We equip parts stores for manufacturers, where steel cages stand two levels high and people share the lanes with the trucks. We ask for the design of a driverless reach forklift, to be built at 40 a year.

1. It carries 1,000 kg at a load centre of 500 mm. The cages measure 1,000 x 1,000 mm, and their fork openings are 100 mm high. Forks must exchange with our ISO 2328 class 2 stock.
2. It serves the floor and rack beams at 2,200 mm.
3. Floor rails guard the racks. The back of a load must be set down at least 500 mm ahead of any part of the truck that stands on the floor.
4. Doorways are 3.2 m high. With the load drawn in, the truck is at most 1.6 m wide and 2.8 m long over its forks. Empty, it weighs at most 3.5 t.
5. It finds its way without wires or tape in the floor, at 1.3 m/s or more on clear runs. The floor is level, dry concrete at 5 to 40 °C.
6. It works five hours between charges. Our docking chargers give 48 V and 100 A, and meet the truck's right side 220 mm above the floor.
7. It meets ISO 3691-4. A standing driver must be able to move it by hand control, under a guard to ISO 6055 with 1,880 mm of headroom.
8. A raised load can be lowered without power.
9. Two fitters with hand tools and a trolley can change the battery, without a crane.
10. Works cost should stay under 50,000 euros.

The maker is an industrial truck builder with machining, fabrication, painting and assembly. It has regular suppliers of castings, forgings, mouldings, sheet work, gears, hydraulics, electronics and batteries.

---

**What the floor rails do to the load**

The truck's wheels must stop short of the rack while the load goes on. The load therefore hangs ahead of the front wheels, and the body has to balance it. Full reach with 1,000 kg governs the reach gear, the mast and the ballast. Full height adds the roller overlap in the mast.

| Choice | At the brief's limits | Result |
|---|---|---|
| Mast rolling along the legs | It stays behind the leg wheels, so the load cannot pass them by 500 mm | Rejected |
| Telescopic blades | 560 mm of extension puts 4.9 kN at 1.06 m on each fork: 255 MPa in a 100 x 35 section, before it is split into two leaves | Rejected |
| Scissor ahead of a fixed mast | Plain forks see 4.9 kN x 0.5 m, 120 MPa | Chosen |
| Single-stage mast | About 2.9 m high at all times, in the navigation scanner's view | Rejected |
| Two-stage mast | Its rails drop to 1.9 m for travel | Chosen |

**A scissor that keeps its height**

Two pairs of arms, 760 mm between pins, hang from top pivots. Their feet roll in upright tracks. Opening from 100 to 710 mm gives 610 mm of reach at constant height, so the cylinder does not lift the payload.

At full reach the feet are only 271 mm below the pivots. The payload alone presses each rear foot with 9.81 x 1,357 / 271 / 2 = 24.6 kN. With the frames' weight I estimate 28 kN behind and 12 kN in front. The rear feet get 72 mm rollers and the front ones 52 mm, on wear steel.

An outer arm bends most at its centre bore: 28 kN x 136 mm on a 130 x 25 section with a 56 mm hole is 59 MPa. The centre trunnions carry about 28 + 12 = 40 kN each, so bolted flanges take their tilting moment.

One 50/25 mm cylinder with a 164.5 mm stroke pulls 20.6 kN at 14 MPa. Its lever is shortest at full reach, 133 mm, which gives 2.7 kN·m. Friction in the two trunnions there is about 2 x 40 kN x 0.1 x 25 mm = 0.2 kN·m. It counts double at the inner arms, because the trunnions turn through twice their angle.

**Holding the cage on the forks**

The fork plate hangs on two pins and tilts 3° down and 5° up. The load centre lies 600 mm ahead of the pins and the cylinder 362 mm below them, so the payload needs 16.3 kN. The cylinder pushes 27.5 kN at 14 MPa. Load-holding valves lock it. The controller levels the forks before the blades sink below 100 mm: at 3° down, their tips would meet the floor 28 mm before the lift is at its bottom.

**Lifting twice the stroke**

Two 50 mm rams push the inner mast 1,250 mm, and chains double this at the forks. The rams lift about 31 kN: twice the payload and some 470 kg of reach gear, plus the inner mast. That is 7.9 MPa over 3,927 mm² at rest. With friction I estimate 9.5 MPa while rising, against 10 MPa rated and a relief valve at 11, so this pressure has to be measured.

At 240 mm/s fork speed the rams take 28 l/min. An 11 cm³ pump delivers this at about 2,570 rpm before leakage; its motor reaches 2,800 rpm. A full lift moves 4.9 l, and the tank holds 18 l.

At full reach the payload bends the mast with 9.81 kN x 1.495 m = 14.7 kN·m. Two rails of 143 cm³ each see 51 MPa, and the truck's own parts add about a fifth. At full lift the centres of the inner mast's upper rollers are still 70 mm inside the outer rails.

**Balancing 1.14 m of overhang**

At full reach the load centre is 1,140 mm ahead of the load wheels. A 2,800 kg truck balances this if its own centre lies 0.41 m behind them. Four 50 mm steel slabs, about 566 kg together, and a 500 kg battery sit low between the axles. I estimate a margin above 1.5, still to be tested. Plain slabs need no pattern, which suits the cost aim.

**One driven wheel**

A steered drive unit stands at the left rear and a sprung caster at the right. Two drives would double gearbox, brake and controller, so cost decides for one.

- **Traction:** 470 N·m on a 343 mm wheel gives 2.7 kN. Rolling resistance of 2% on 3,800 kg is 0.75 kN.
- **Steering:** turning on the spot needs about 14 kN x 0.5 x 114/4 mm = 200 N·m. The gear motor gives 270 N·m through an 88:18 gear pair, and a slewing bearing carries the unit.

**Materials and processes at 40 a year**

| Pieces | Material | Process and what it asks |
|---|---|---|
| Base plate, legs, drive plate, guard sides | S355 | Cut from plate, welded |
| Panels, skirts, walls, ballast | S235 | Cut from plate, some rolled |
| Mast rails | S355 | Sawn mast channel |
| Scissor arms | S355, 25 mm | Laser-cut; three seats bored in one set-up |
| Tracks | Wear steel 450 HB | Cut, preheated for welding |
| Pins, trunnions | 42CrMo4 | Turned, hardened, ground |
| Pivot and centre bushes | Phosphor bronze | Turned from hollow bar |
| Ring gear, pinion | 42CrMo4 | Hobbed, hardened |
| Doors, tank walls, roof box | DC01 | Cut; most are bent |
| Console, instrument hood | ABS | Vacuum-formed; needs draft and round edges |
| Electrical mounting plates | Aluminium 5052-H32 | Cut, drilled |

Gearbox, motors, cylinders, valves, forks, bearings, battery, scanners and controllers are bought.

**Seeing, stopping and supply**

A navigation lidar stands on the mast, above roof height. One safety scanner looks rearward and two look forward past the fork plate. A stop opens two contactors in series, closes the drive brake and shuts the valves. Forks first, the truck keeps to 0.3 m/s, because the load narrows the view.

Hoses and one cable run over a grooved pulley to the carriage. From there, free loops follow the reach. Roof leads climb the guard posts behind covers.

**Assembly and service**

The welded, painted chassis takes its wheels, drive and pump first. The slabs then enter through the battery hatch on eyebolts. The outer mast follows as a unit, and then the inner mast with carriage and scissor. Tank, electrics, battery, doors, console and roof box come last.

The battery rolls out through the right door on a roller bed, once it is unplugged, its stop unbolted and two clamp bolts slackened. Pivot pins have grease nipples. Sight glass, drain and hand-lowering valve are reached through the rear door.

**Check against the brief**

| Target | Verdict |
|---|---|
| 1,000 kg at 500 mm | Stresses as above, and 89 MPa in the front frame's uprights; fatigue of the welds to be worked out, lifting pressure and overturning to be tested |
| 100 mm openings, class 2 forks | Met for class 2A: blade top at 45 mm when lowered and level, and stock forks hook on undrilled. Class 2B forks hang 76 mm lower and would meet the floor, so the buyer has to confirm that the stock is 2A. The sensors that watch the way ahead of the tips hang from the fork plate, between the forks; in the tips, they would need every stock fork drilled. Their view through a cage's fork openings has to be tested |
| Beams at 2,200 mm | Met: blade top reaches 2,545 mm |
| 500 mm ahead of the base | Met: 550 mm level, 525 mm with forks 3° down |
| 3.2 m doors, 1.6 m wide, 2.8 m long | Met: 2.82, 1.40 and 2.46 m, the last at full upward tilt |
| 3.5 t empty | 2.8 t estimated; to be weighed |
| No floor guides, 1.3 m/s | 1.5 m/s by drive speed, body first only; navigation and the 5 to 40 °C range to be tested |
| Five hours | 2.2 kW x 5 h = 11 kWh of 14.4; mean power to be tested |
| Docking charger | Met: 48 V, 100 A plate, 218 mm high on the right |
| ISO 3691-4 | Missed: no scanner watches the flanks. Each flank must get a safety scanner that triggers the stop. To be worked out are a low place from which it sees past the gussets and the guide roller, and its fields for passing close to racks and chargers. The rest is to be tested |
| Hand control | Met: steering wheel and hold-to-run buttons, live only while the driver stands on the mat |
| ISO 6055 guard | Impact to be tested |
| 1,880 mm headroom | Met: 2,252 - 120 - 240 = 1,892 mm from the mat to the beacon under the roof. Along the right edge it is about 1,930 mm under the leads and 1,946 mm under the guard side, and the rear bar leaves 1,964 mm. A guard 80 mm lower would leave 1,812 mm under the beacon; the longer posts bend further in the impact test |
| Lowering without power | Met: needle valve, about a minute at 5 l/min |
| Battery change | To be tested |
| 50,000 euros | Not costed: bought units, material and shop hours have to be priced before release. One drive, plain slabs, cut plate and vacuum-formed covers serve it |

The beacon hangs at the rear edge where people behind see it, and costs headroom there. The load wheels are the other weak spot. At the tipping limit each carries 3,800 x 9.81 / 2 = 18.6 kN, so their polyurethane treads need a static test.

The model that follows doesn't have the flank scanners yet. They hold up its release.

design.py (build123d, millimetres) builds the pieces and their assembly, and ends with product, the parts list, where each made piece names the folder of its shop programs. Its other words: bodies: what moves as one, the first standing still; joins: how the copies of a body hold; joints: a tree, each at 0 in the pose drawn; stops: copies that meet at the end of a range; loops: pins that close a linkage; couples: gears, screws, belts and cables; rolls: how it runs on the floor; cables: drawn only; order: each copy with the way it comes from, and how far; show: about six seconds of the product at work; along: threaded on before the wire is fixed; carries: the load of its use; yearly: how many are made in a year; spec: the ratings, loads, sizes and flows of such a product; drives: what moves each axis; tools: tool points with their payload; unit: two parts of one bought reducer or screw. Part 1 of 7:

FILE: design.py
"""Driverless scissor-reach forklift. x runs from the mast's front face to the rear, -y is the left side, the floor is z = 0."""
import math

from build123d import *


CUT = Mode.SUBTRACT
SIDES = (-1, 1)  # left, right
X, Y, Z = Vector(1, 0, 0), Vector(0, 1, 0), Vector(0, 0, 1)
PITCH = {3: 0.5, 4: 0.7, 5: 0.8, 6: 1, 8: 1.25, 10: 1.5, 12: 1.75, 16: 2, 20: 2.5}
CLEAR = {3: 3.4, 4: 4.5, 5: 5.5, 6: 6.6, 8: 9, 10: 11, 12: 13.5, 16: 17.5}
CLINCH = {4: 5.4, 5: 6.4}  # the holes for self-clinching nuts
SUNK_HEAD = 2.24  # ISO 10642 head, times the thread's diameter
PRESS, STUB_PRESS, BUSH_PRESS, BEARING_PRESS, RUN, SLIP = 0.045, 0.07, 0.08, 0.02, 0.05, 0.02  # on the diameter
END_PLAY, WHEEL_PLAY, LATCH_PLAY, GLUE_LINE = 0.3, 0.8, 0.5, 0.1

# Chassis
BASE_Z, BASE_T = 100, 20
BODY_FRONT, BODY_REAR, BODY_Y, CORNER_R = 113, 1105, 520, 105
PANEL_T, SKIRT_T, WALL_T = 6, 10, 10
INSIDE_Y, SKIRT_Y = BODY_Y - PANEL_T, BODY_Y + SKIRT_T
SKIRT_LOW, SKIRT_HIGH, STEP_Z, SKIRT_SEAM_X, SKIRT_SEAM = 316, 345, 278, 730, 2
SKIRT_BEVEL, ROLLER_WINDOW = (52, 4), (305, 435, 205, 25)  # in the left side skirt
FRONT_WALL_X, FRONT_WALL_TOP, BULKHEAD_X, WALL_TOP = 258, 1195, 700, 1250
BAY_X, BAY_TOP = BULKHEAD_X + WALL_T, WALL_TOP - 1
PARTITION_Y, PARTITION_T = -40, 8
FLOOR_Z, FLOOR_T, MAT_T, UNDER_FLOOR_Z = 220, 15, 5, 180
DECK_Z, DECK_T = 940, 8
DECK_TOP = DECK_Z + DECK_T
HOSE_WINDOW, MAST_WINDOW, MOTOR_WINDOW, BATTERY_WINDOW = (-500, -400, 985, 1130, 20), (-130, 130, 1010, 1130, 20), (-400, -60, 956, 1230, 25), (390, 560, 455, 500, 15)
CABLE_WAY_D, MAT_LEAD_AT, MAT_LEAD_D = 50, (755, 20), 20
PANEL_FRONT = [(BODY_FRONT, BASE_Z), (BODY_FRONT, 660, 3000), (292, 1328, 20)]
PANEL_END, RIGHT_PANEL_END = 985, 400
PANEL_VENTS = [[(600, 1228), (425, 1182, 22), (425, 1127)], [(600, 1193), (460, 1157, 18), (460, 1127)], [(600, 1158), (488, 1129)]]
STOP_X, STOP_Z, STOP_SCREWS = 643, 1105, 62
BUMPER_FRONT, BUMPER_REAR, BUMPER_T, BUMPER_R, EDGE_W = 745, 1205, 10, 70, 28
BUMPER_Z = BASE_Z - BASE_T - BUMPER_T
BUMPER_BOLTS = [(x, s * 475) for x in (775, 880, 985) for s in SIDES]
SCANNER_AT, SCANNER_SCREWS = (1160, -85), [(0, -25), (0, 25)]
VISOR_Y, VISOR_Z, VISOR_SIZE, VISOR_T, VISOR_SCREWS = -70, 168, (90, 90, 45), 4, [(-25, 30), (25, 30)]
FRONT_SCANNER_X, FRONT_SCANNER_Y = 155, 466  # one on each end of the mast's foot, behind the side panel's edge and wide of the fork plate
SCANNER_PLATE_T, SCANNER_PLATE_SCREWS = 6, [(-24, -73), (24, -73)]
CONTACT, CONTACT_AT, PILOT, PILOT_AT, CHARGER_T = (185, 30), [(0, -48), (0, 48)], (60, 20), [(-62, 0), (62, 0)], 18
CHARGER_X, CHARGER_Z, CHARGER_SCREWS = 858, 218, [(u, v) for u in (-72, 72) for v in (-22, 22)]
CHARGER_SIZE, CHARGER_RAMP, CHARGER_BEVEL = (280, 152), (40, 12), 10

# Legs and load wheels
LEG_T, LEG_Y, LEG_FRONT, LEG_REAR, LEG_TIP = 45, 680, -60, 738, -365
WHEEL_PLATE_T, WHEEL_PLATE_END, WHEEL_GAP, WHEEL_PLATE_Z = 15, -18, 130, (35, 120)
WHEEL_Y = SKIRT_Y + WHEEL_PLATE_T + WHEEL_GAP / 2
WHEEL_X, SPARE_AXLE_X, WHEEL_D, WHEEL_W, HUB_D = -275, -132, 140, 100, 100
AXLE_D, FLAG_T, FLAG_ARM, CENTRE_D = 25, 5, 28, 5
BEARING_OD, BEARING_W, BEARING_SPLIT, SPACER_OD = 62, 17, 37, 34  # 6305
GUSSET_X, GUSSET_T = (290, 549), 15
GUIDE_X, GUIDE_LIFT, GUIDE_SEAT_L = 371, 3, 40

# Ballast and battery
BALLAST_X, BALLAST_SIZE, BALLAST_T, BALLAST_COUNT = 480, (370, 980), 50, 4
BALLAST_BOLTS, BALLAST_EYES = [(u, s * 380) for u in (-60, 60) for s in SIDES], [(0, s * 250) for s in SIDES]
BALLAST_TOP, BALLAST_HOLE = BASE_Z + BALLAST_T * BALLAST_COUNT, 20  # the lower slabs' holes are wide, for stacking
RAIL_OFFSET, RAIL_HALF, RAIL_H, RAIL_HOLES = 150, 20, 20, (-400, 400)
BED_H, BED_ROLLER_D, BED_ROLLER_W, BED_STUD_L, BED_ROLLER_Y = 22, 19, 11, 20, [180 * k - 450 for k in range(6)]  # KR 19
BED_STUD_D, BED_SHANK_L, BED_SEAT_L = 8, 10, 11  # the stud's plain 8 h7 shank and its 8 H7 seat; the M8 thread lies beyond them
RAIL_SCREWS = [(s * RAIL_OFFSET, y) for s in SIDES for y in RAIL_HOLES]
BATTERY_SIZE, BATTERY_Y = (390, 940, 590), -38
BATTERY_Z, BATTERY_END = BALLAST_TOP + BED_H, BATTERY_Y + BATTERY_SIZE[1] / 2
BATTERY_FLOOR = 110  # the tray's floor is its maker's ballast, which brings it to the weight of a lead battery
BATTERY_LID, BATTERY_POSTS, BATTERY_SOCKETS, BATTERY_TERMINAL_V = 535, (-95, 95), (-25, 25), BATTERY_SIZE[1] / 2 - 44
BUFFER_T, BUFFER_Z, GUIDE_START, GUIDE_L, GUIDE_LEAD_IN = BATTERY_Y - BATTERY_SIZE[1] / 2 + INSIDE_Y, 400, -450, 930, 60
BATTERY_GUIDE_H, BATTERY_GUIDE_Z, CONNECTOR, CONNECTOR_Z, CONNECTOR_PAD_T = 40, 600, (130, 75, 36), 740, 5
BATTERY_FRONT, BATTERY_REAR = (BALLAST_X + s * BATTERY_SIZE[0] / 2 for s in SIDES)
FRONT_GUIDE_T, REAR_GUIDE_T = 12, BULKHEAD_X - BATTERY_REAR  # the lane is 5 wider than the tray, and ends 4 ahead of the door stop
BATTERY_CLAMPS, BATTERY_CLAMP_L = [(s * 410, 660) for s in SIDES], 45  # two locked bolts in the front wall press the tray against the rear guide
BATTERY_STOP_SCREWS = [(u, BATTERY_END + 32) for u in (-60, 60)]

# Doors
DOOR_T, DOOR_GAP = 3, 3
HATCH_X, HATCH_Z = (270, 689), (318, 936)
HINGE_Z, HINGE_X, HINGE_Y = (424, 816), HATCH_X[0] + DOOR_GAP / 2, BODY_Y + 7
HINGE_SCREW_U, HINGE_SCREW_V, HINGE_LEAF_T = 21, (-25, 0, 25), 4
LATCH_D, LATCH_SCREWS, LATCH_T, HATCH_GRIP, REAR_GRIP = 24, (-22, 22), 6, PANEL_T + LATCH_PLAY, 15
HATCH_LATCH, REAR_LATCH = (648, 618), (-92, 835)
REAR_DOOR_Z, REAR_DOOR_FRONT = (349, 1247), PANEL_END + 6
DOOR_PIVOT, DOOR_TAB_Z, DOOR_TAB_T, DOOR_RIB_T, DOOR_PIN_D = (1008, -500), (560, 1100), 12, 8, 10

# Drive unit
DRIVE_X, DRIVE_Y, DRIVE_D, DRIVE_W = 900, -230, 343, 114
GEARBOX_TOP, LAYSHAFT_Y, SPUR_RATIO, BEVEL_RATIO = 405, 98, 3.2, 6.25
MODULE, RING_TEETH, PINION_TEETH, GEAR_W, BACKLASH = 3, 88, 18, 30, 0.2
RING_BORE, RING_BOLT_CIRCLE, SLEW_BOLT_CIRCLE, SLEW_BOLTS = 160, 222, 164, 8
SLEW_Z, SLEW_H, SLEW_SEAT_D, SLEW_RECESS, RING_SPIGOT_H = GEARBOX_TOP + GEAR_W, 25, 196, 2, 4
RING_SPIGOT_D = SLEW_SEAT_D + RUN
DRIVE_PLATE_Z, DRIVE_PLATE_T, DRIVE_WEB_Y, DRIVE_WEB_END = 470, 20, -505, 960
SENSOR_WAY, CHARGE_WAY = (1045, -88), (755, -88)  # cable holes in the drive plate
DRIVE_TOP, MOTOR_PILOT, STEER_PILOT = DRIVE_PLATE_Z + DRIVE_PLATE_T, 100, 70
MOTOR_BOLT_CIRCLE, MOTOR_H, BRAKE_BOLT_CIRCLE, BRAKE_H = 230, 330, 132, 50
TERMINAL_ANGLE, TERMINAL_R, TERMINAL_V, TERMINAL_Z = 135, 114, (-33, -11, 11, 33), 260
STEER_ANGLE, STEER_CENTRES, STEER_BOLT_CIRCLE, STEER_SHAFT = 310, MODULE * (RING_TEETH + PINION_TEETH) / 2, 112, 22
STEER_X = DRIVE_X + STEER_CENTRES * math.cos(math.radians(STEER_ANGLE))
STEER_Y = DRIVE_Y + STEER_CENTRES * math.sin(math.radians(STEER_ANGLE))
KEY_W, KEYWAY_TO, BRAKE_KEY_W, BRAKE_KEYWAY_TO = 6, 13.8, 8, 18.3  # DIN 6885 keys for a 22 and a 30 mm shaft
SPLINE_D, SPLINE_MODULE, SPLINE_TEETH, SPLINE_L = 28, 1.25, 21, 34  # DIN 5480 28 x 1.25 x 21, between the traction motor and the gearbox
STEER_NOSE, STEER_SWITCH_ANGLE, BRAKE_DISC_Z, PLUG_H = DRIVE_TOP - SLEW_Z - 3, 22.5, (9, 17), 10
WHEEL_BOLT_CIRCLE, WHEEL_WEB_T = 110, 17
CASTER_X, CASTER_Y, CASTER_D, CASTER_TRAIL = 905, 260, 150, 45
CASTER_BOLTS = [(u, v) for u in (-70, 70) for v in (-70, 70)]

# Hydraulics and power electrics
PUMP_X, PUMP_Y, PUMP_Z, PUMP_BRACKET_T, PUMP_MOUNT_H = 790, -422, 648, 8, 20
PUMP_BOLTS = [(u, v) for u in (-64, 64) for v in (-56, 56)]
GEAR_PUMP_L, GEAR_PUMP_PORT, GEAR_PUMP_SCREWS = 105, -88, [(u, v) for u in (-24, 24) for v in (-28, 28)]
TANK_AT, TANK_SIZE, TANK_T, TANK_BASE_T = (500, -280), (300, 240, 310), 3, 4
OIL_LEVEL = 265  # 18 litres with the mast down; a full lift takes 4.9 and leaves 155 mm over the suction
TANK_BOLTS = [(u, v) for u in (-165, 165) for v in (-100, 100)]
FILTER_AT, FILTER_FLANGE, FILTER_HOLE, FILTER_SCREWS, BREATHER_AT = (-80, -40), (120, 90, 12), 62, (-45, 45), (80, -40)
SUCTION_Z, STRAINER_FLANGE, STRAINER_HOLE, STRAINER_SCREWS, SUCTION_HOSE_D = 38, (96, 68, 10), 48, (-36, 36), 35
TANK_NECK_L, TANK_NECK_HOLE, TANK_NECKS = 25, 26, [(-70, 22), (-70, OIL_LEVEL)]  # in the rear wall: drain and sight glass
BAFFLE_U, BAFFLE_H, BAFFLE_GAP = -10, 170, 50  # the returning oil goes round it to the strainer
VALVE_AT, VALVE_BOLTS = (420, -85), [(u, v) for u in (-105, 105) for v in (-28, 28)]
VALVE_ROWS, VALVE_PORT_Y, VALVE_PORT_Z, PRESSURE_SENSOR_AT = (-69, -23, 23, 69), 30, 102, (23, 75, 50)
LOWERING_AT, LOWERING_T, LOWERING_SCREWS = (990, 1150), 32, [(0, -27), (0, 27)]  # on the partition, a hand's length inside the rear door
LOWERING_PORT_V, LOWERING_PORT_U, BYPASS_PORT_U, BYPASS_PORT_Z = 12, -31, 98, 60  # its two ports, and theirs in the manifold's end
HEAT_PLATE_AT, HEAT_PLATE_SIZE, HEAT_PLATE_T = (465, 190), (370, 440), 8
HEAT_PLATE_BOLTS = [(u, v) for u in (-172, 172) for v in (-208, 208)]
EAR, EAR_T, SOCKET_Z, SOCKET_INSET = 9, 3, 15, 8  # mounting ears and sockets of the bought electrical units
INVERTER, STEER_DRIVER, CONTACTOR, FUSE, BRANCH_FUSES = (140, 170, 70), (130, 90, 45), (70, 60, 95), (90, 35, 40), (130, 35, 40)
INVERTER_AT, STEER_DRIVER_AT, CONTACTOR_AT = [(-85, 100), (-85, -100)], (95, 153), [(95, -25), (95, 56)]
FUSE_AT, BRANCH_FUSES_AT = [(95, -77), (95, -116)], (95, -155)
BUSBAR, BUSBAR_AT, INPUTS, INPUTS_AT, POST_H = (90, 25, 30), (95, -190), (110, 110, 35), (620, -90), 8
INPUT_SOCKETS = [(21 * u, 21 * v) for v in range(-2, 3) for u in range(-2, 3)]
CHARGE_CONTACTOR, CHARGE_CONTACTOR_AT = (50, 60, 60), (630, 465)

# Console
CONSOLE_TOP, CONSOLE_WALL, CONSOLE_DRAFT, CONSOLE_EDGE = 1378, 3.8, 5, 38
CONSOLE_PLAN = [(250, -480, 70), (BODY_REAR, -515, 105), (BODY_REAR, -30, 70), (722, -30, 60), (722, 485, 70), (250, 485, 70)]
CONSOLE_CREST = [(860, CONSOLE_TOP, 1100), (1035, 1342, 130), (1112, 1268)]
PILLARS, PILLAR_D = [(x, s * 425) for x in (330, 600) for s in SIDES], 16
HOOD_X, HOOD_Y, HOOD_H, HOOD_WALL, HOOD_SLOPE = (405, 750), (-412, -95), 91, 3.2, 24
HOOD_RIDGE, HELM_AT, HELM_SCREWS, GAUGE_AT, HOOD_HOLE_AT = -262, (650, -172), (-22, 22), (510, -192), (580, -235)
CONSOLE_HOLE, HAND_HOLE_D = 10.5, 200
RIM_SCREW_X, RIM_SCREW_Z, RIM_TAB_T = (810, 990), 1266, 4

# Overhead guard, roof box and display
GUARD_Z, GUARD_BAR_T, GUARD_BAR_H, GUARD_JOINT, GUARD_REAR, GUARD_R = 2260, 15, 56, 960, 1140, 120  # leaves 1892 between the mat and the beacon
GUARD_T = 25  # in S355 the two posts bear 38 kN at the driver's head, and give 140 mm under the 5400 J of ISO 6055
GUARD_Y, GUARD_BAR_Y = INSIDE_Y - GUARD_T, INSIDE_Y - GUARD_BAR_T
POST_FOOT_X = (326, 380)  # each post stands on the deck, and is welded up the side panel
POST_BACK = [(392, 1230), (412, 1730, 2200), (536, 2172, 85)]  # the post's rear edge
POST_COVER_Z, POST_COVER_W, POST_COVER_T, POST_COVER_SCREWS = (1340, 2070), 32, 2, [(390, 1375), (419, 1730), (492, 2045)]
POST_LEAN, POST_HEAD_LEAN = (math.atan2(b[0] - a[0], b[1] - a[1]) for a, b in zip(POST_BACK, POST_BACK[1:]))
ROOF_FRONT, ROOF_T, SLAT_Y, SLAT_SIZE = 600, 8, (-280, -140, 0, 140, 280), (8, 40)
ROOF_UNDER, ROOF_HOLE_D, BEACON_STUD = GUARD_Z - ROOF_T, 36, 16
BEACON_AT, SPOT_AT, CAMERA_AT, ROOF_GLAND_AT, LAMP_HOLE_AT = (1080, 100), (1070, -345), (1085, -105), (956, 460), (1000, -395)
BOX_X, BOX_Z, BOX_SIZE, BOX_T, LID_H, LID_LAP, LID_PLAY = 935, 2323, (408, 840, 193), 2, 72, 36, 0.4
BOX_TRAY = (BOX_SIZE[0] - 2 * (BOX_T + LID_PLAY), BOX_SIZE[1] - 2 * (BOX_T + LID_PLAY), BOX_SIZE[2] - LID_H + LID_LAP)
BOX_FEET = [(u, v) for u in (-155, 150) for v in (-330, 330)]
BOX_ENTRY_Y, BOX_ENTRY_Z, BOX_ENTRY_D, LAMP_ENTRY_D = (-360, -280, 340), 75, 32, 20
LID_SCREW_U, LID_SCREW_Z, ANTENNA_AT, BOX_VENT_U, BOX_VENT_Z = (-175, 175), 140, (14, 85), (-150, 150), 85
MOUNT_PLATE_SIZE, MOUNT_PLATE_T = (370, 760), 6
COMPUTER, SAFETY_PLC, NETWORK, CONVERTER = (230, 170, 75), (150, 100, 90), (100, 80, 40), (160, 95, 42)
COMPUTER_AT, SAFETY_PLC_AT, NETWORK_AT, CONVERTER_AT = (0, -200), (-85, 10), (85, 10), (0, 290)
BOARD_AT, BOARD_SIZE, BOARD_T, STANDOFF_H = (0, 155), (150, 90), 1.6, 12
BOARD_SUPPLY_U, BOARD_CONTROL_U, BOARD_TERMINAL_V = (-45, -15, 15, 45), (-49, -19, 16, 36, 55), 37  # a row of terminal blocks along each long edge
BOARD_HOLES = [(u, v) for u in (-70, 0, 70) for v in (-40, 40)]
DISPLAY_AT, DISPLAY_SIZE, DISPLAY_T, DISPLAY_BACK_T = Vector(735, -312, 1801), (374, 302, 86), 1.5, 3
DISPLAY_POSTS = [(u, v) for u in (-170, 170) for v in (-134, 134)]
DISPLAY_BACK_Y = DISPLAY_AT.Y - DISPLAY_SIZE[2] - DISPLAY_BACK_T
SCREEN_U, SCREEN_CUTOUT, BUTTON_U, BUTTON_V, BUTTON_HOLE = -30, (255, 155), 141, (100, 50, 0, -50, -100), 22.3  # IEC 60947-5-1 22 mm
SCREEN_SCREWS = [(u, s * (SCREEN_CUTOUT[1] / 2 + 5)) for u in (-100, 100) for s in SIDES]
POLE_D, POLE_WALL, POLE_X, POLE_BOTTOM, POLE_FLANGE_T, POLE_PLATE_T = 45, 3, 754, 1765, 5, 4
SLEEVE_D, SLEEVE_WALL, SLEEVE_L, POLE_CROSS_HOLE = 56, 5, 75, 8.5
POLE_Y = DISPLAY_BACK_Y - POLE_PLATE_T - SLEEVE_D / 2
POLE_BOLT_CIRCLE, POLE_PLATE_SCREWS = 74, [(u, v) for u in (-62, 36) for v in (-45, 45)]
CONDUIT_AT, CONDUIT_D = (728, 1697), 26

# Mast
RAIL_W, RAIL_FLANGE, RAIL_WALL = 160, 55, 15
OUTER_Y, INNER_Y, OUTER_TOP, FOOT_T, FOOT_Y = 370, 312.5, 1900, 20, 505
OUTER_Z, RAIL_HOLE_AT, RAIL_HOLE_D = BASE_Z + FOOT_T, (60, 1840), 20
STROKE, RISE = 1250, 450
INNER_Z, INNER_TOP, INNER_TIE_T, BRACKET_T = 560, 2338, 20, 20
TIE_Y, TIE_CLEAR_X = 400, 174
LOW_TIE_Z, LOW_TIE_T, MID_TIE_Z, MID_TIE_T, TOP_TIE_Z, TOP_TIE_T = DECK_TOP + 5, 25, 1535, 20, 1885, 15
MID_RIB_X, MID_RIB_T, MID_RIB_H, RAM_CLAMP_Z = 285, 15, 55, 1505
LIFT_HOSE_Y, RAM_PORT_Z = 150, 22
FOOT_BOLTS = [(x, s * 410) for x in (145, 225) for s in SIDES]
TIE_BOLT_Y = (-240, -80, 80, 240)
RAM_X, RAM_Y, RAM_D, RAM_BORE, RAM_ROD, RAM_TOP, RAM_PAD_Z, RAM_PAD_T = 215, 325, 60, 50, 36, 1585, 2060, 25
ROLLER_D, ROLLER_W, ROLLER_BORE, ROLLER_COLLAR, SPIGOT_D = 129.5, 32, 40, 9, 20
SHIM_T = 1  # the pack behind each roller is chosen for 0.5 of side play
INNER_ROLLERS = (80, 470)  # above the inner rail's foot
SHEAVE_X, SHEAVE_Z, CHAIN_Y, CHAIN_R, SHEAVE_W, SHEAVE_BORE = 200, 2245, 205, 60, 50, 30
HOSE_SHEAVE_Y, HOSE_PITCH, HOSE_D, LIFT_HOSE_D, MAST_CABLE_D = -20, 15, 12, 15, 7
SHEAVE_GAP, SHEAVE_CHEEK_T, SHEAVE_BEAM = SHEAVE_W + 1, 15, (20, 85)
SHEAVE_SPAN = SHEAVE_GAP + 2 * SHEAVE_CHEEK_T
ANCHOR_Z, ANCHOR_T = 1100, 20
TARGET_X, TARGET_Y, TARGET_Z, TARGET_T, TARGET_SCREWS = (-18, 92), (405, 470), (1265, 1325), 4, [(-48, 1279), (-48, 1304)]
HEIGHT_SENSOR, HEIGHT_SENSOR_AT = (70, 60, 85), (60, 290)  # under the target, and over the right scanner's plane
PIPE_D, PIPE_WALL, PIPE_R, PIPE_COUNT, PIPE_PLATE_T = 10, 1.5, 20, 6, 6
PIPE_Y = -(OUTER_Y + PIPE_PLATE_T + PIPE_D / 2)
PIPE_X = [47 + 26 * k for k in range(PIPE_COUNT)]
PIPE_TURN_Z = [1450 - 12 * k for k in range(PIPE_COUNT)]
PIPE_END = [(256 + 20 * (k % 2), 20 * k - 280) for k in range(PIPE_COUNT)]  # behind the mast they spread out to make room for their unions
COUPLING_Z = [1280 + 14 * k for k in range(PIPE_COUNT)]
COUPLING_L, COUPLING_SOCKET, HOSE_L, DROP_PIPE_L = 80, 15, 45, 180
PIPE_PLATE_SCREWS, PIPE_BAR_SCREWS, PIPE_BAR_Z = [(95, 1464), (130, 1464)], (60, 138), 1024
PIPE_BAR_X, PIPE_BAR_SIZE = (28, 196), (22, 32)
LIDAR_X, LIDAR_Y, LIDAR_Z, LIDAR_POLE_X, LIDAR_POLE_T = 418, -100, 2671, 309, 3
LIDAR_POLE_W, LIDAR_POLE_TOP, LIDAR_SLIDE_Z, LIDAR_POLE_SCREWS = 60, 2324, (2170, 2655), (2210, 2290)
LIDAR_SLIDE_W, LIDAR_PLATE_T = LIDAR_POLE_W - 2 * LIDAR_POLE_T - 1, 6
LIDAR_SCREWS, LIDAR_PLATE_SCREWS, SHELF_SCREWS = [(-25, -42), (-25, 42), (60, -42), (60, 42)], (-20, 55), [(334, 2642), (350, 2620)]

# Scissor
ARM_L, ARM_T, ARM_GAP, CROSS_GAP, ARM_W, FOLDED, REACH = 760, 25, 3, 4.5, 130, 100, 610
REAR_PIVOT_X, PIVOT_Z, INNER_ARM_Y = -58, 1795, 147
FRONT_PIVOT_X, OUTER_ARM_Y = REAR_PIVOT_X - FOLDED, INNER_ARM_Y + ARM_T + CROSS_GAP
LUG_Y, OUTER_LUG_Y = INNER_ARM_Y - ARM_T - ARM_GAP, INNER_ARM_Y + ARM_T + ARM_GAP
PIN_SHIM_T = 1.5  # the pack under the shoulder of each pin in the front frame is chosen from 0 to 3, and takes up the weldments' widths
UPRIGHT_T = 40  # 89 MPa at the front plate's top with the rated load at full reach, and 72 where the welds end
UPRIGHT_Y, HANGER_Y = (OUTER_ARM_Y + k * ((ARM_T + UPRIGHT_T) / 2 + ARM_GAP + PIN_SHIM_T) for k in (1, 2))
ARM_ANGLE, ARM_ANGLE_OUT = (math.degrees(math.asin(gap / ARM_L)) for gap in (FOLDED, FOLDED + REACH))
PIN_D, PIN_SEAT, BUSH_OD, BUSH_FLANGE, WASHER_T = 30, 25, 36, 2.5, 5
BUSH_L = ARM_T + 1.5  # longer than the thickest plate of EN 10029 class A with its coat, so that turned pieces alone set the end play
PIN_HEAD_T, PIN_GRIP, REAR_PIN_GRIP = 5, ARM_GAP + BUSH_L + END_PLAY, 2 * ARM_GAP + ARM_T + BUSH_L + END_PLAY
TRUNNION_D, CENTRE_BUSH_OD, CAP_D, CAP_T, CAP_BOLT_CIRCLE = 50, 56, 70, 5, 34
TRUNNION_SEAT, TRUNNION_FLANGE, TRUNNION_BOLT_CIRCLE, FLANGE_T = 56, 108, 80, 12
TRUNNION_SHOULDER, TRUNNION_L = ARM_T + CROSS_GAP - BUSH_FLANGE - END_PLAY, ARM_T + CROSS_GAP + BUSH_L + END_PLAY
TRACK_ROLLER, REAR_ROLLER, ROLLER_CAP_D, ROLLER_CAP_T = (25, 52, 25), (30, 72, 29), 38, 6  # NUTR 25 for 12 kN in front, NUTR 3072 for 28 kN behind
STUB_SEAT, STUB_FLANGE, STUB_BOLT_CIRCLE, STUB_FILLET = 42, 80, 62, 1
TRACK_GAP, REAR_TRACK_GAP, TRACK_Z, TRACK_L = TRACK_ROLLER[1] + 1, REAR_ROLLER[1] + 1, 1008, 560
REAR_TRACK, FRONT_TRACK, KEEPER, KEEPER_WEB = (25, 38), (12, 30), (8, 25), (75, 8)  # bar sections
CHEEK_Y, CHEEK_T, CARRIAGE_Z, CARRIAGE_ROLLERS = 230, 25, (1005, 1850), (1072, 1280, 1485)
STOP_LIP_X, STOP_LUG_X, OVERTRAVEL = 134, 156, 12  # the carriage's upper stop, ISO 3691-1: a lug on each cheek meets the inner top tie's lip
STOP_LUG_Z = INNER_TOP - INNER_TIE_T - (STROKE - RISE) - OVERTRAVEL
BACK_X, BACK_T, CARRIAGE_TOP_T = 95, 20, 15
REACH_BASE, ROD_EYE, CYLINDER_PIN_D, CLEVIS_GAP, CLEVIS_T = Vector(55, 0, 1680), (45, -480), 20, 31, 15
CYLINDER_PIN_L, BARREL_D, PISTON_D, ROD_D, REACH_PORTS = CLEVIS_GAP + 2 * CLEVIS_T + END_PLAY, 60, 50, 25, (75, 100)
WEB_T, UPPER_WEB, LOWER_WEB, LOWER_WEB_X = 15, (-260, -60), (-620, -520), 20  # along the inner arms
CARRIAGE_VALVE_Z, CARRIAGE_VALVE_BOLTS, BACK_WAY_Y = 1240, (-65, 65), 135
DISTRIBUTOR, DISTRIBUTOR_Z, JUNCTION_Z, HOSE_CLAMP_AT, HOSE_CLAMP_H = (96, 26, 26), 1215, 1165, (-64, 1495), 30
FRONT_PLATE_X, FRONT_PLATE_T = FRONT_PIVOT_X - TRACK_GAP / 2 - FRONT_TRACK[0], 20
HORN_TOP, HORN_W = 1660, (5, 35)  # the front plate runs out along each upright, to a weld toe that is ground smooth
FRONT_TRACK_Y, KEEPER_Y = 116.5, 95.5  # the front track's middle, and the foot of its keeper

# Fork carriage, measured from the tilt pivot
TILT_PIVOT, TILT, TILT_DOWN, TILT_UP = Vector(-205, 0, 1427), 0, -3, 5  # drawn level, as the forks must be when they are lowered to the floor
TILT_EYE_Z, TILT_BASE, TILT_GAP, TILT_PORT_AT = -362, Vector(-10, 0, 1065), 90, (42, 11, 124)
TILT_PIN_L = TILT_GAP + 2 * CLEVIS_T + END_PLAY
PLATE_BACK, PLATE_T, PLATE_TOP, PLATE_Y = -40, 25, -34, 400
PLATE_H, LIP_T, LIP_H, HEEL_DROP = 407, 16, 13, 76  # ISO 2328 class 2A
NOTCH_W, NOTCH_DEPTH, NOTCH_Y = 16, 10, [s * (100 + 80 * k) for k in range(4) for s in SIDES]  # ISO 2328 locating notches
PLATE_FRONT, PLATE_BOTTOM = PLATE_BACK - PLATE_T, PLATE_TOP - PLATE_H
PLATE_HOLES = [(y, z) for y in (-320, 320) for z in (PLATE_TOP - 50, PLATE_BOTTOM + 50)]  # hold the plate while its lips are milled
FORK_L, FORK_W, FORK_T, FORK_Y, HOOK_H, HOOK_PLAY = 880, 100, 35, 180, 22, 0.5
BLADE_TOP = PLATE_BOTTOM - HEEL_DROP + FORK_T
FORK_SENSOR_AT, FORK_SENSOR_L, FORK_SENSOR_T, FORK_SENSOR_SCREWS = (105, BLADE_TOP - 11), 50, 6, (PLATE_BOTTOM + 26, PLATE_BOTTOM + 50)
BACKREST_T, BACKREST_X, BACKREST_RAILS, BACKREST_BOLTS = 8, (-75, -35), (160, 378), (-100, -245)
BACKREST_BARS = [100 * k for k in range(-3, 4)]
HEEL_SWITCH_AT, HEEL_SWITCH_SCREWS = (-58, -308), (-12, 12)
PAYLOAD, LOAD_CENTRE = 1000, 500


# Features that the pieces share

def facing(origin, way, across=None):
    """A place whose z axis points along way."""
    return Location(Plane(origin=origin, z_dir=way, x_dir=across or (Y if abs(Vector(way).X) > 0.9 else X)))


def ring_of(diameter, count, start=0, centre=(0, 0)):
    turns = [math.radians(start + 360 * k / count) for k in range(count)]
    return [(centre[0] + diameter / 2 * math.cos(a), centre[1] + diameter / 2 * math.sin(a)) for a in turns]


def shifted(origin, places):
    return [(origin[0] + u, origin[1] + v) for u, v in places]


def ears_of(size, at=(0, 0)):
    """Screw places of an electrical unit with a mounting ear at each end."""
    return shifted(at, [(s * (size[0] / 2 + EAR), 0) for s in SIDES])


DECK_EARS = ears_of(INPUTS, INPUTS_AT) + ears_of(CHARGE_CONTACTOR, CHARGE_CONTACTOR_AT)
POWER_EARS = [p for size, places in ((INVERTER, INVERTER_AT), (STEER_DRIVER, [STEER_DRIVER_AT]), (CONTACTOR, CONTACTOR_AT), (FUSE, FUSE_AT), (BRANCH_FUSES, [BRANCH_FUSES_AT]), (BUSBAR, [BUSBAR_AT]))
              for at in places for p in ears_of(size, at)]
STEER_SWITCH_AT = ring_of(RING_BOLT_CIRCLE, 1, STEER_SWITCH_ANGLE, (DRIVE_X, DRIVE_Y))[0]
ROOF_EARS = [p for size, at in ((COMPUTER, COMPUTER_AT), (SAFETY_PLC, SAFETY_PLC_AT), (NETWORK, NETWORK_AT), (CONVERTER, CONVERTER_AT)) for p in ears_of(size, at)]


def figure(*corners):
    """A face through corners (x, y), or (x, y, radius) where they are rounded."""
    points, runs = [Vector(c[0], c[1]) for c in corners], []
    for k, corner in enumerate(corners):
        here = points[k]
        if len(corner) < 3:
            runs.append([here])
            continue
        back, on = (points[k - 1] - here).normalized(), (points[(k + 1) % len(points)] - here).normalized()
        half = math.acos(back.dot(on)) / 2
        leg, crown = corner[2] / math.tan(half), corner[2] * (1 / math.sin(half) - 1)
        runs.append([here + back * leg, here + (back + on).normalized() * crown, here + on * leg])
    edges = []
    for run, following in zip(runs, runs[1:] + runs[:1]):
        if len(run) == 3:
            edges.append(Edge.make_three_point_arc(*run))
        if (following[0] - run[-1]).length > 1e-6:
            edges.append(Edge.make_line(run[-1], following[0]))
    face = Face(Wire(edges))
    return face if face.normal_at().Z > 0 else -face


def outline(*corners, mode=Mode.ADD):
    add(figure(*corners), mode=mode)


def mirrored(*half):
    """Corners at +y, followed by their images at -y."""
    return [*half, *[(c[0], -c[1], *c[2:]) for c in reversed(half)]]


def window(u0, u1, v0, v1, radius=0, mode=CUT):
    outline(*[(u, v, radius) if radius else (u, v) for u, v in ((u0, v0), (u1, v0), (u1, v1), (u0, v1))], mode=mode)


def band(width, *corners, mode=Mode.ADD):
    """A strip along a middle line; a corner's third number is its inside radius."""
    points, left, right = [Vector(c[0], c[1]) for c in corners], [], []
    ways = [(b - a).normalized() for a, b in zip(points, points[1:])]
    for corner, here, before, after in zip(corners, points, ways[:1] + ways, ways + ways[-1:]):
        mitre = Z.cross(before + after) * (width / 2 / (1 + before.dot(after)))
        for side, sign in ((left, 1), (right, -1)):
            radius = [corner[2] + width * (sign * before.cross(after).Z < 0)] if len(corner) > 2 else []
            side.append((here.X + sign * mitre.X, here.Y + sign * mitre.Y, *radius))
    outline(*left, *reversed(right), mode=mode)


def slot(width, *corners):
    band(width, *corners, mode=CUT)
    holes(width, corners[0], corners[-1])


def holes(diameter, *places):
    with Locations(*places):
        Circle(diameter / 2, mode=CUT)


def block(x0, x1, y0, y1, z0, z1, mode=Mode.ADD):
    with Locations((min(x0, x1), min(y0, y1), min(z0, z1))):
        Box(abs(x1 - x0), abs(y1 - y0), abs(z1 - z0), align=Align.MIN, mode=mode)


def boss(diameter, start, way, length, mode=Mode.ADD):
    with Locations(facing(start, way)):
        Cylinder(diameter / 2, length, align=(Align.CENTER, Align.CENTER, Align.MIN), mode=mode)


def bore(diameter, start, way, length):
    boss(diameter, start, way, length, CUT)


def tapped(size, start, way, depth):
    """A blind thread, with its core hole three pitches deeper."""
    bore(size, start, way, depth)
    bore(size - PITCH[size], start, way, depth + 3 * PITCH[size])


def countersunk(size, depth, *places):
    with Locations(*places):
        CounterSinkHole(CLEAR[size] / 2, SUNK_HEAD * size / 2, depth, 90)


def turned(*profile, mode=Mode.ADD):
    """A revolve about z of the corners (radius, z)."""
    revolve(Plane.XZ * figure(*profile), Axis.Z, mode=mode)


def hexagon(across_flats, z0, z1):
    extrude(figure(*ring_of(across_flats / math.cos(math.pi / 6), 6)).moved(Pos(0, 0, z0)), z1 - z0)


def gear_face(teeth):
    """Involute spur gear, 20 degrees, with a tooth on +x."""
    pitch_r, pressure = MODULE * teeth / 2, math.radians(20)
    base_r, tip_r, root_r = pitch_r * math.cos(pressure), pitch_r + MODULE, pitch_r - 1.25 * MODULE
    involute = lambda angle: math.tan(angle) - angle
    half = lambda r: (math.pi * MODULE / 2 - BACKLASH) / (2 * pitch_r) + involute(pressure) - involute(math.acos(min(base_r / r, 1)))
    point = lambda r, angle: Vector(r * math.cos(angle), r * math.sin(angle))
    start_r, edges = max(base_r, root_r), []
    flank = (start_r, 0.55 * start_r + 0.45 * tip_r, tip_r)
    for k in range(teeth):
        middle, following = 2 * math.pi * k / teeth, 2 * math.pi * (k + 1) / teeth
        up, down = [point(r, middle - half(r)) for r in flank], [point(r, middle + half(r)) for r in reversed(flank)]
        gap = [down[-1], point(root_r, middle + half(root_r)), point(root_r, following - half(root_r)), point(start_r, following - half(start_r))]
        edges += [Edge.make_three_point_arc(*up), Edge.make_line(up[-1], down[0]), Edge.make_three_point_arc(*down)]
        edges += [Edge.make_line(a, b) for a, b in zip(gap, gap[1:]) if (b - a).length > 1e-6]
    return Face(Wire(edges))


def spline_face(hub=False):
    """The shaft's or the hub's profile, with 30 degree flanks that are drawn straight"""
    tip, root = (SPLINE_D - k * SPLINE_MODULE + hub * SPLINE_MODULE / 5 for k in (0.2, 2.2))
    middle, flank = SPLINE_D - 1.1 * SPLINE_MODULE, math.tan(math.radians(30))
    half = lambda d: math.degrees(math.pi / 2 / SPLINE_TEETH + (hub * SLIP + (middle - d) * flank) / middle)
    return figure(*[ring_of(d, 1, 360 * k / SPLINE_TEETH + s * half(d))[0] for k in range(SPLINE_TEETH) for d, s in ((root, -1), (tip, -1), (tip, 1), (root, 1))])


def flat_bar(width, height, length):
    """Sawn bar along z, centred on its section."""
    with BuildPart() as part:
        with BuildSketch():
            Rectangle(width, height)
        extrude(amount=length)
    return part.part


def tube(outside, inside, length):
    with BuildPart() as part:
        with BuildSketch():
            Circle(outside / 2)
            Circle(inside / 2, mode=CUT)
        extrude(amount=length)
    return part.part


def channel(width, height, wall, length):
    """Rolled channel along z, its back on y = 0."""
    with BuildPart() as part:
        with BuildSketch():
            window(-width / 2, width / 2, 0, height, mode=Mode.ADD)
            window(wall - width / 2, width / 2 - wall, wall, height)
        extrude(amount=length)
    return part.part


def tray(length, width, height, t):
    """Sheet tray with four flanges up and closed corners; inside radius t."""
    with BuildPart() as part:
        for plane, span, across in ((Plane.XZ, length, width), (Plane.YZ, width, length)):
            with BuildSketch(plane):
                band(t, ((t - span) / 2, height), ((t - span) / 2, t / 2, t), ((span - t) / 2, t / 2, t), ((span - t) / 2, height))
            extrude(amount=across / 2 - 3 * t, both=True)
        for s in SIDES:
            block(s * length / 2, s * (length / 2 - t), t + 0.3 - width / 2, width / 2 - t - 0.3, 3 * t, height)
            block(t - length / 2, length / 2 - t, s * width / 2, s * (width / 2 - t), 3 * t, height)
    return part.part


# Standard parts

def make_cap_screw(d, length):
    head = {3: 5.5, 4: 7, 5: 8.5, 6: 10, 8: 13, 10: 16, 12: 18, 16: 24}[d]
    with BuildPart() as part:
        turned((0, -length), (d / 2, -length), (d / 2, 0), (head / 2, 0), (head / 2, 0.9 * d), (head / 2 - 0.1 * d, d), (0, d))
        extrude(figure(*ring_of(0.9 * d, 6)).moved(Pos(0, 0, d)), -0.55 * d, mode=CUT)
    return part.part


def make_button_screw(d, length):
    head = {3: 5.7, 4: 7.6, 5: 9.5, 6: 10.5, 8: 14}[d]
    with BuildPart() as part:
        turned((0, -length), (d / 2, -length), (d / 2, 0), (head / 2, 0), (head / 2, 0.1 * d), (0.4 * d, 0.55 * d), (0, 0.55 * d))
        extrude(figure(*ring_of(0.7 * d, 6)).moved(Pos(0, 0, 0.55 * d)), -0.35 * d, mode=CUT)
    return part.part


def make_sunk_screw(d, length):
    with BuildPart() as part:
        turned((0, -length), (d / 2, -length), (d / 2, (1 - SUNK_HEAD) * d / 2), (SUNK_HEAD * d / 2, 0), (0, 0))
        extrude(figure(*ring_of(0.7 * d, 6)), -0.4 * d, mode=CUT)
    return part.part


def make_bolt(d, length):
    across_flats, head = {8: (13, 5.3), 10: (16, 6.4), 12: (18, 7.5), 16: (24, 10)}[d]
    with BuildPart() as part:
        hexagon(across_flats, 0, head)
        boss(d, (0, 0, 0), -Z, length)
    return part.part


def make_lock_nut(d):
    across_flats, height, insert = {5: (8, 4.7, 6.2), 6: (10, 5.2, 7)}[d]
    with BuildPart() as part:
        hexagon(across_flats, 0, height)
        boss(0.9 * across_flats, (0, 0, 0), Z, insert)
        Hole(d / 2)
    return part.part


def make_clinch_nut(d):
    with BuildPart() as part:
        boss({4: 7.9, 5: 8.7}[d], (0, 0, 0), Z, 2)
        boss(CLINCH[d], (0, 0, 0), -Z, 0.9)
        Hole(d / 2)
    return part.part


def make_grommet(hole, wall, barb=3):
    inside, groove, rim = hole / 2 - 3.5, hole / 2, hole / 2 + 3
    with BuildPart() as part:
        turned((inside, -3), (rim, -3, 2), (rim, 0), (groove, 0), (groove, wall), (groove + barb, wall), (groove - 1, wall + 4), (inside, wall + 4))
    return part.part


def make_edge_trim(opening, wall):
    """A rubber U-section round a cable window."""
    u0, u1, v0, v1, radius = opening
    with BuildPart() as part:
        for z, height, lap in ((-2, 2, 5), (0, wall, 0), (wall, 2, 5)):
            with BuildSketch(Plane.XY.offset(z)):
                window(u0 - lap, u1 + lap, v0 - lap, v1 + lap, radius + lap, Mode.ADD)
                window(u0 + 2, u1 - 2, v0 + 2, v1 - 2, radius - 2)
            extrude(amount=height)
    return part.part


def make_nut(d, across_flats, height):
    with BuildPart() as part:
        hexagon(across_flats, 0, height)
        Hole(d / 2)
    return part.part


# Chassis weldment

def make_base_plate():
    with BuildPart() as part:
        with BuildSketch():
            outline(*mirrored((BODY_FRONT, SKIRT_Y), (BODY_REAR + SKIRT_T, SKIRT_Y, CORNER_R + SKIRT_T)))
            holes(380, (DRIVE_X, DRIVE_Y))  # the drive wheel swings in here
            holes(300, (CASTER_X, CASTER_Y))
            holes(16, *FOOT_BOLTS, *shifted((BALLAST_X, 0), BALLAST_BOLTS))
            holes(10, *BUMPER_BOLTS)
        extrude(amount=BASE_T)
    return part.part


def make_leg():
    inner, outer = WHEEL_Y - WHEEL_GAP / 2, WHEEL_Y + WHEEL_GAP / 2
    with BuildPart() as part:
        with BuildSketch():
            outline((LEG_FRONT, inner), (WHEEL_PLATE_END, inner), (WHEEL_PLATE_END, SKIRT_Y), (LEG_REAR, SKIRT_Y), (LEG_REAR, 650, 12),
                    (545, LEG_Y, 200), (WHEEL_PLATE_END, LEG_Y), (WHEEL_PLATE_END, outer), (LEG_FRONT, outer))
            holes(AXLE_D, (GUIDE_X, WHEEL_Y))
        extrude(amount=LEG_T / 2, both=True)
    return part.part


def make_wheel_plate():
    low, high = WHEEL_PLATE_Z
    with BuildPart() as part:
        with BuildSketch(Plane.XZ):
            outline((LEG_TIP, low, 6), (-83, low, 20), (WHEEL_PLATE_END, BASE_Z - LEG_T + 5), (WHEEL_PLATE_END, BASE_Z + 8), (LEG_FRONT, high, 20), (LEG_TIP, high, 6))
            holes(AXLE_D, (WHEEL_X, WHEEL_D / 2), (SPARE_AXLE_X, WHEEL_D / 2))
            holes(6, (WHEEL_X + FLAG_ARM, WHEEL_D / 2), (SPARE_AXLE_X - FLAG_ARM, WHEEL_D / 2))
        extrude(amount=WHEEL_PLATE_T / 2, both=True)
    return part.part


def make_leg_nose():
    return flat_bar(12, 70, WHEEL_GAP)


def make_gusset():
    with BuildPart() as part:
        with BuildSketch(Plane.YZ):
            outline((0, 0), (142, 0), (142, 8), (8, 112), (0, 112))
        extrude(amount=GUSSET_T / 2, both=True)
    return part.part


def make_side_skirt():
    end = SKIRT_SEAM_X - SKIRT_SEAM / 2
    with BuildPart() as part:
        with BuildSketch(Plane.XZ):
            outline((BODY_FRONT, BASE_Z), (end, BASE_Z), (end, SKIRT_LOW), (BODY_FRONT, SKIRT_LOW, 130))
        extrude(amount=SKIRT_T / 2, both=True)
    return part.part


def left_skirt_blank():
    front, rear, top, radius = ROLLER_WINDOW
    with BuildPart() as part:
        add(make_side_skirt())
        with BuildSketch(Plane.XZ):
            window(front, rear, BASE_Z - 2 * radius, top, radius, Mode.ADD)
        extrude(amount=SKIRT_T, both=True, mode=CUT)
    return part.part


def make_left_side_skirt():
    """It is open behind the guide roller, and bevelled toward the seam."""
    end, face, (run, drop) = SKIRT_SEAM_X - SKIRT_SEAM / 2, -SKIRT_T / 2, SKIRT_BEVEL
    with BuildPart() as part:
        add(left_skirt_blank())
        with BuildSketch():
            outline((end - run, face), (end, face), (end, face + drop))
        extrude(amount=SKIRT_LOW, mode=CUT)
    return part.part


def make_skirt():
    middle_y, middle_x, front, top = BODY_Y + SKIRT_T / 2, BODY_REAR + SKIRT_T / 2, SKIRT_SEAM_X + SKIRT_SEAM / 2, SKIRT_HIGH + 20
    with BuildPart() as part:
        with BuildSketch(Plane.XY.offset(BASE_Z)):
            band(SKIRT_T, *mirrored((front, middle_y), (middle_x, middle_y, CORNER_R)))
        extrude(amount=SKIRT_HIGH - BASE_Z)
        with BuildSketch(Plane.XZ):
            outline((front - 20, SKIRT_LOW), (748, SKIRT_LOW, 200), (932, SKIRT_HIGH), (932, top), (front - 20, top))
        extrude(amount=SKIRT_Y, both=True, mode=CUT)
        with BuildSketch(Plane.YZ.offset(BODY_REAR)):
            outline((PARTITION_Y, top), (PARTITION_Y, SKIRT_HIGH), (30, STEP_Z, 40), (300, STEP_Z, 40), (RIGHT_PANEL_END, SKIRT_HIGH), (RIGHT_PANEL_END, top))  # entry step; its rim keeps the driver's heels inside
            for y in (-159, 20):
                window(y - 45, y + 45, 150, 245, 25, Mode.ADD)
            window(-400, -270, 120, 190, 25, Mode.ADD)
            window(230, 350, BASE_Z - 20, BASE_Z + 22, 6, Mode.ADD)
        extrude(amount=SKIRT_T, mode=CUT)
        for x, z in shifted((CHARGER_X, CHARGER_Z), CHARGER_SCREWS):
            bore(6, (x, SKIRT_Y, z), -Y, SKIRT_T)
        for y, z in shifted((VISOR_Y, VISOR_Z), VISOR_SCREWS):
            bore(6, (BODY_REAR, y, z), X, SKIRT_T)
        bore(40, (CHARGER_X, SKIRT_Y, UNDER_FLOOR_Z), -Y, SKIRT_T)  # charging leads
    return part.part


def panel_openings():
    for vent in PANEL_VENTS:
        slot(10, *vent)
    holes(40, (STOP_X, STOP_Z))
    holes(5, *[(STOP_X + s * STOP_SCREWS / 2, STOP_Z) for s in SIDES])


def make_left_panel():
    with BuildPart() as part:
        with BuildSketch(Plane.XZ):
            outline(*PANEL_FRONT, (672, 1346, 1700), (PANEL_END, WALL_TOP), (PANEL_END, BASE_Z))
            panel_openings()
        extrude(amount=PANEL_T)
    return part.part

def make_right_panel():
    corner_x, corner_top = BODY_REAR - CORNER_R - 10, 1186
    with BuildPart() as part:
        with BuildSketch(Plane.XZ.offset(-BODY_Y)):
            outline(*PANEL_FRONT, (385, 1332, 200), (535, 1287, 500), (680, 1272, 30), (727, 1228, 30), (corner_x, corner_top), (corner_x, BASE_Z))
            panel_openings()
            window(*HATCH_X, *HATCH_Z, 3)
            holes(5, *[(HINGE_X - HINGE_SCREW_U, z + v) for z in HINGE_Z for v in HINGE_SCREW_V])
            holes(40, (CHARGER_X, UNDER_FLOOR_Z))
        extrude(amount=PANEL_T)
        with BuildSketch(Plane.XY.offset(BASE_Z)):
            band(PANEL_T, (corner_x, BODY_Y - PANEL_T / 2), (BODY_REAR - PANEL_T / 2, BODY_Y - PANEL_T / 2, CORNER_R - PANEL_T), (BODY_REAR - PANEL_T / 2, RIGHT_PANEL_END))
        extrude(amount=corner_top - BASE_Z)
        fillet(part.edges().filter_by(Axis.X).group_by(Axis.Y)[0].sort_by(Axis.Z)[-1], 14)
    return part.part


def make_front_wall():
    with BuildPart() as part:
        with BuildSketch(Plane.YZ):
            window(-INSIDE_Y, INSIDE_Y, BASE_Z, FRONT_WALL_TOP, mode=Mode.ADD)
            window(-440, 440, FRONT_WALL_TOP, BAY_TOP, mode=Mode.ADD)  # closes the gap under the console
            holes(CLEAR[12], *[(y, LOW_TIE_Z + LOW_TIE_T / 2) for y in TIE_BOLT_Y])
            holes(12, *BATTERY_CLAMPS)
            window(*HOSE_WINDOW)
            window(*MAST_WINDOW)
        extrude(amount=WALL_T)
    return part.part


def make_bulkhead():
    with BuildPart() as part:
        with BuildSketch(Plane.YZ):
            window(-INSIDE_Y, INSIDE_Y, BASE_Z, BAY_TOP, mode=Mode.ADD)
            window(*MOTOR_WINDOW)
        extrude(amount=WALL_T)
    return part.part


def make_partition():
    rear = BODY_REAR - DOOR_T
    with BuildPart() as part:
        with BuildSketch(Plane.XZ):
            window(BAY_X, rear, BASE_Z, BAY_TOP, mode=Mode.ADD)
            holes(CABLE_WAY_D, (CHARGE_WAY[0], UNDER_FLOOR_Z))  # charging leads
            holes(6, *shifted(LOWERING_AT, LOWERING_SCREWS))
            window(rear - 22, BODY_REAR - REAR_GRIP + LATCH_PLAY, REAR_LATCH[1] - 50, REAR_LATCH[1] + 50, 2)  # the latch's tongue enters here
        extrude(amount=-PARTITION_T)
    return part.part


def make_drive_web():
    with BuildPart() as part:
        with BuildSketch(Plane.XZ):
            window(BAY_X, DRIVE_WEB_END, BASE_Z, DRIVE_PLATE_Z, mode=Mode.ADD)
            holes(120, (850, 290))
        extrude(amount=-WALL_T)
    return part.part


def drive_plate_blank():
    with BuildPart() as part:
        with BuildSketch():
            outline((BAY_X, DRIVE_WEB_Y - 3), (DRIVE_WEB_END, DRIVE_WEB_Y - 3), (985, -455, 20), (1092, -455, 60), (1092, PARTITION_Y), (BAY_X, PARTITION_Y))
            holes(MOTOR_PILOT, (DRIVE_X, DRIVE_Y))
            holes(STEER_PILOT, (STEER_X, STEER_Y))
            holes(CABLE_WAY_D, SENSOR_WAY, CHARGE_WAY)
            holes(12, STEER_SWITCH_AT)
            holes(10, *ring_of(MOTOR_BOLT_CIRCLE, 4, 0, (DRIVE_X, DRIVE_Y)))
            holes(6, *ring_of(STEER_BOLT_CIRCLE, 4, STEER_ANGLE + 45, (STEER_X, STEER_Y)))
        extrude(amount=DRIVE_PLATE_T)
        countersunk(10, DRIVE_PLATE_T, *[(x, y, DRIVE_PLATE_T) for x, y in ring_of(SLEW_BOLT_CIRCLE, SLEW_BOLTS, 22.5, (DRIVE_X, DRIVE_Y))])
    return part.part


def make_drive_plate():
    """The recess centres the slewing bearing under the traction motor's pilot."""
    with BuildPart() as part:
        add(drive_plate_blank())
        bore(SLEW_SEAT_D + RUN, (DRIVE_X, DRIVE_Y, 0), Z, SLEW_RECESS)
    return part.part


def floor_outline(inset):
    rear, left = BODY_REAR - PANEL_T - inset, PARTITION_Y + PARTITION_T + inset
    outline((BAY_X + inset, left), (rear, left), (rear, INSIDE_Y - inset, CORNER_R - PANEL_T), (BAY_X + inset, INSIDE_Y - inset))


def make_floor_plate():
    with BuildPart() as part:
        with BuildSketch():
            floor_outline(0)
            window(BODY_REAR - PANEL_T, BODY_REAR, 70, RIGHT_PANEL_END - 5, mode=Mode.ADD)  # reaches the skirt under the entry step, beside its opening
            holes(12, *shifted((CASTER_X, CASTER_Y), CASTER_BOLTS))
            holes(MAT_LEAD_D, MAT_LEAD_AT)
        extrude(amount=FLOOR_T)
    return part.part


def make_floor_mat():
    with BuildPart() as part:
        with BuildSketch():
            floor_outline(10)
        extrude(amount=MAT_T)
    return part.part


def make_back_pad():
    with BuildPart() as part:
        with BuildSketch(Plane.YZ):
            RectangleRounded(420, 190, 40)
            SlotOverall(150, 50, mode=CUT)
        extrude(amount=10)
    return part.part


def make_deck():
    with BuildPart() as part:
        with BuildSketch():
            window(FRONT_WALL_X + WALL_T, BULKHEAD_X, -INSIDE_Y, INSIDE_Y, mode=Mode.ADD)
            window(*BATTERY_WINDOW)
            holes(5, *DECK_EARS)
            holes(8, *shifted(TANK_AT, TANK_BOLTS), *shifted(VALVE_AT, VALVE_BOLTS))
            holes(6, *shifted(HEAT_PLATE_AT, HEAT_PLATE_BOLTS))
        extrude(amount=DECK_T)
    return part.part


def make_console_pillar():
    height = CONSOLE_TOP - CONSOLE_WALL - DECK_TOP
    with BuildPart() as part:
        boss(PILLAR_D, (0, 0, 0), Z, height)
        tapped(6, (0, 0, height), -Z, 14)
    return part.part


def make_console_tab():
    """It leans with the console's wall; y points down."""
    with BuildPart() as part:
        with BuildSketch():
            outline((-15, -10, 5), (15, -10, 5), (15, 16.4), (-15, 16.4))
            holes(5, (0, 0))
        extrude(amount=RIM_TAB_T)
    return part.part


def make_door_tab():
    to_panel = -INSIDE_Y - DOOR_PIVOT[1]
    with BuildPart() as part:
        with BuildSketch():
            outline((-12, -12, 11), (12, -12, 11), (12, 62, 25), (-70, 62, 25), (-70, to_panel), (-38, to_panel), (-38, 36, 10), (-12, 36, 10))
            holes(8, (0, 0))
        extrude(amount=DOOR_TAB_T)
    return part.part


def make_door_stop():
    return flat_bar(10, 8, 80)


def make_pump_bracket():
    t, height, half = PUMP_BRACKET_T, PUMP_Z - DRIVE_TOP, 80
    with BuildPart() as part:
        with BuildSketch(Plane.YZ):
            band(t, (-half, 0), (-half, height - t / 2, 1.5 * t), (half, height - t / 2, 1.5 * t), (half, 0))
        extrude(amount=75, both=True)
        with BuildSketch(Plane.XZ):
            for s in SIDES:
                outline((s * 50, 0), (s * 75, 0), (s * 75, height - 45))
            outline((-12, 35, 10), (12, 35, 10), (40, 122, 10), (-40, 122, 10))  # the suction hose passes here
        extrude(amount=half + t, both=True, mode=CUT)
        bore(104, (0, 0, height), -Z, t)
        for u, v in PUMP_BOLTS:
            bore(8, (u, v, height), -Z, t)
    return part.part
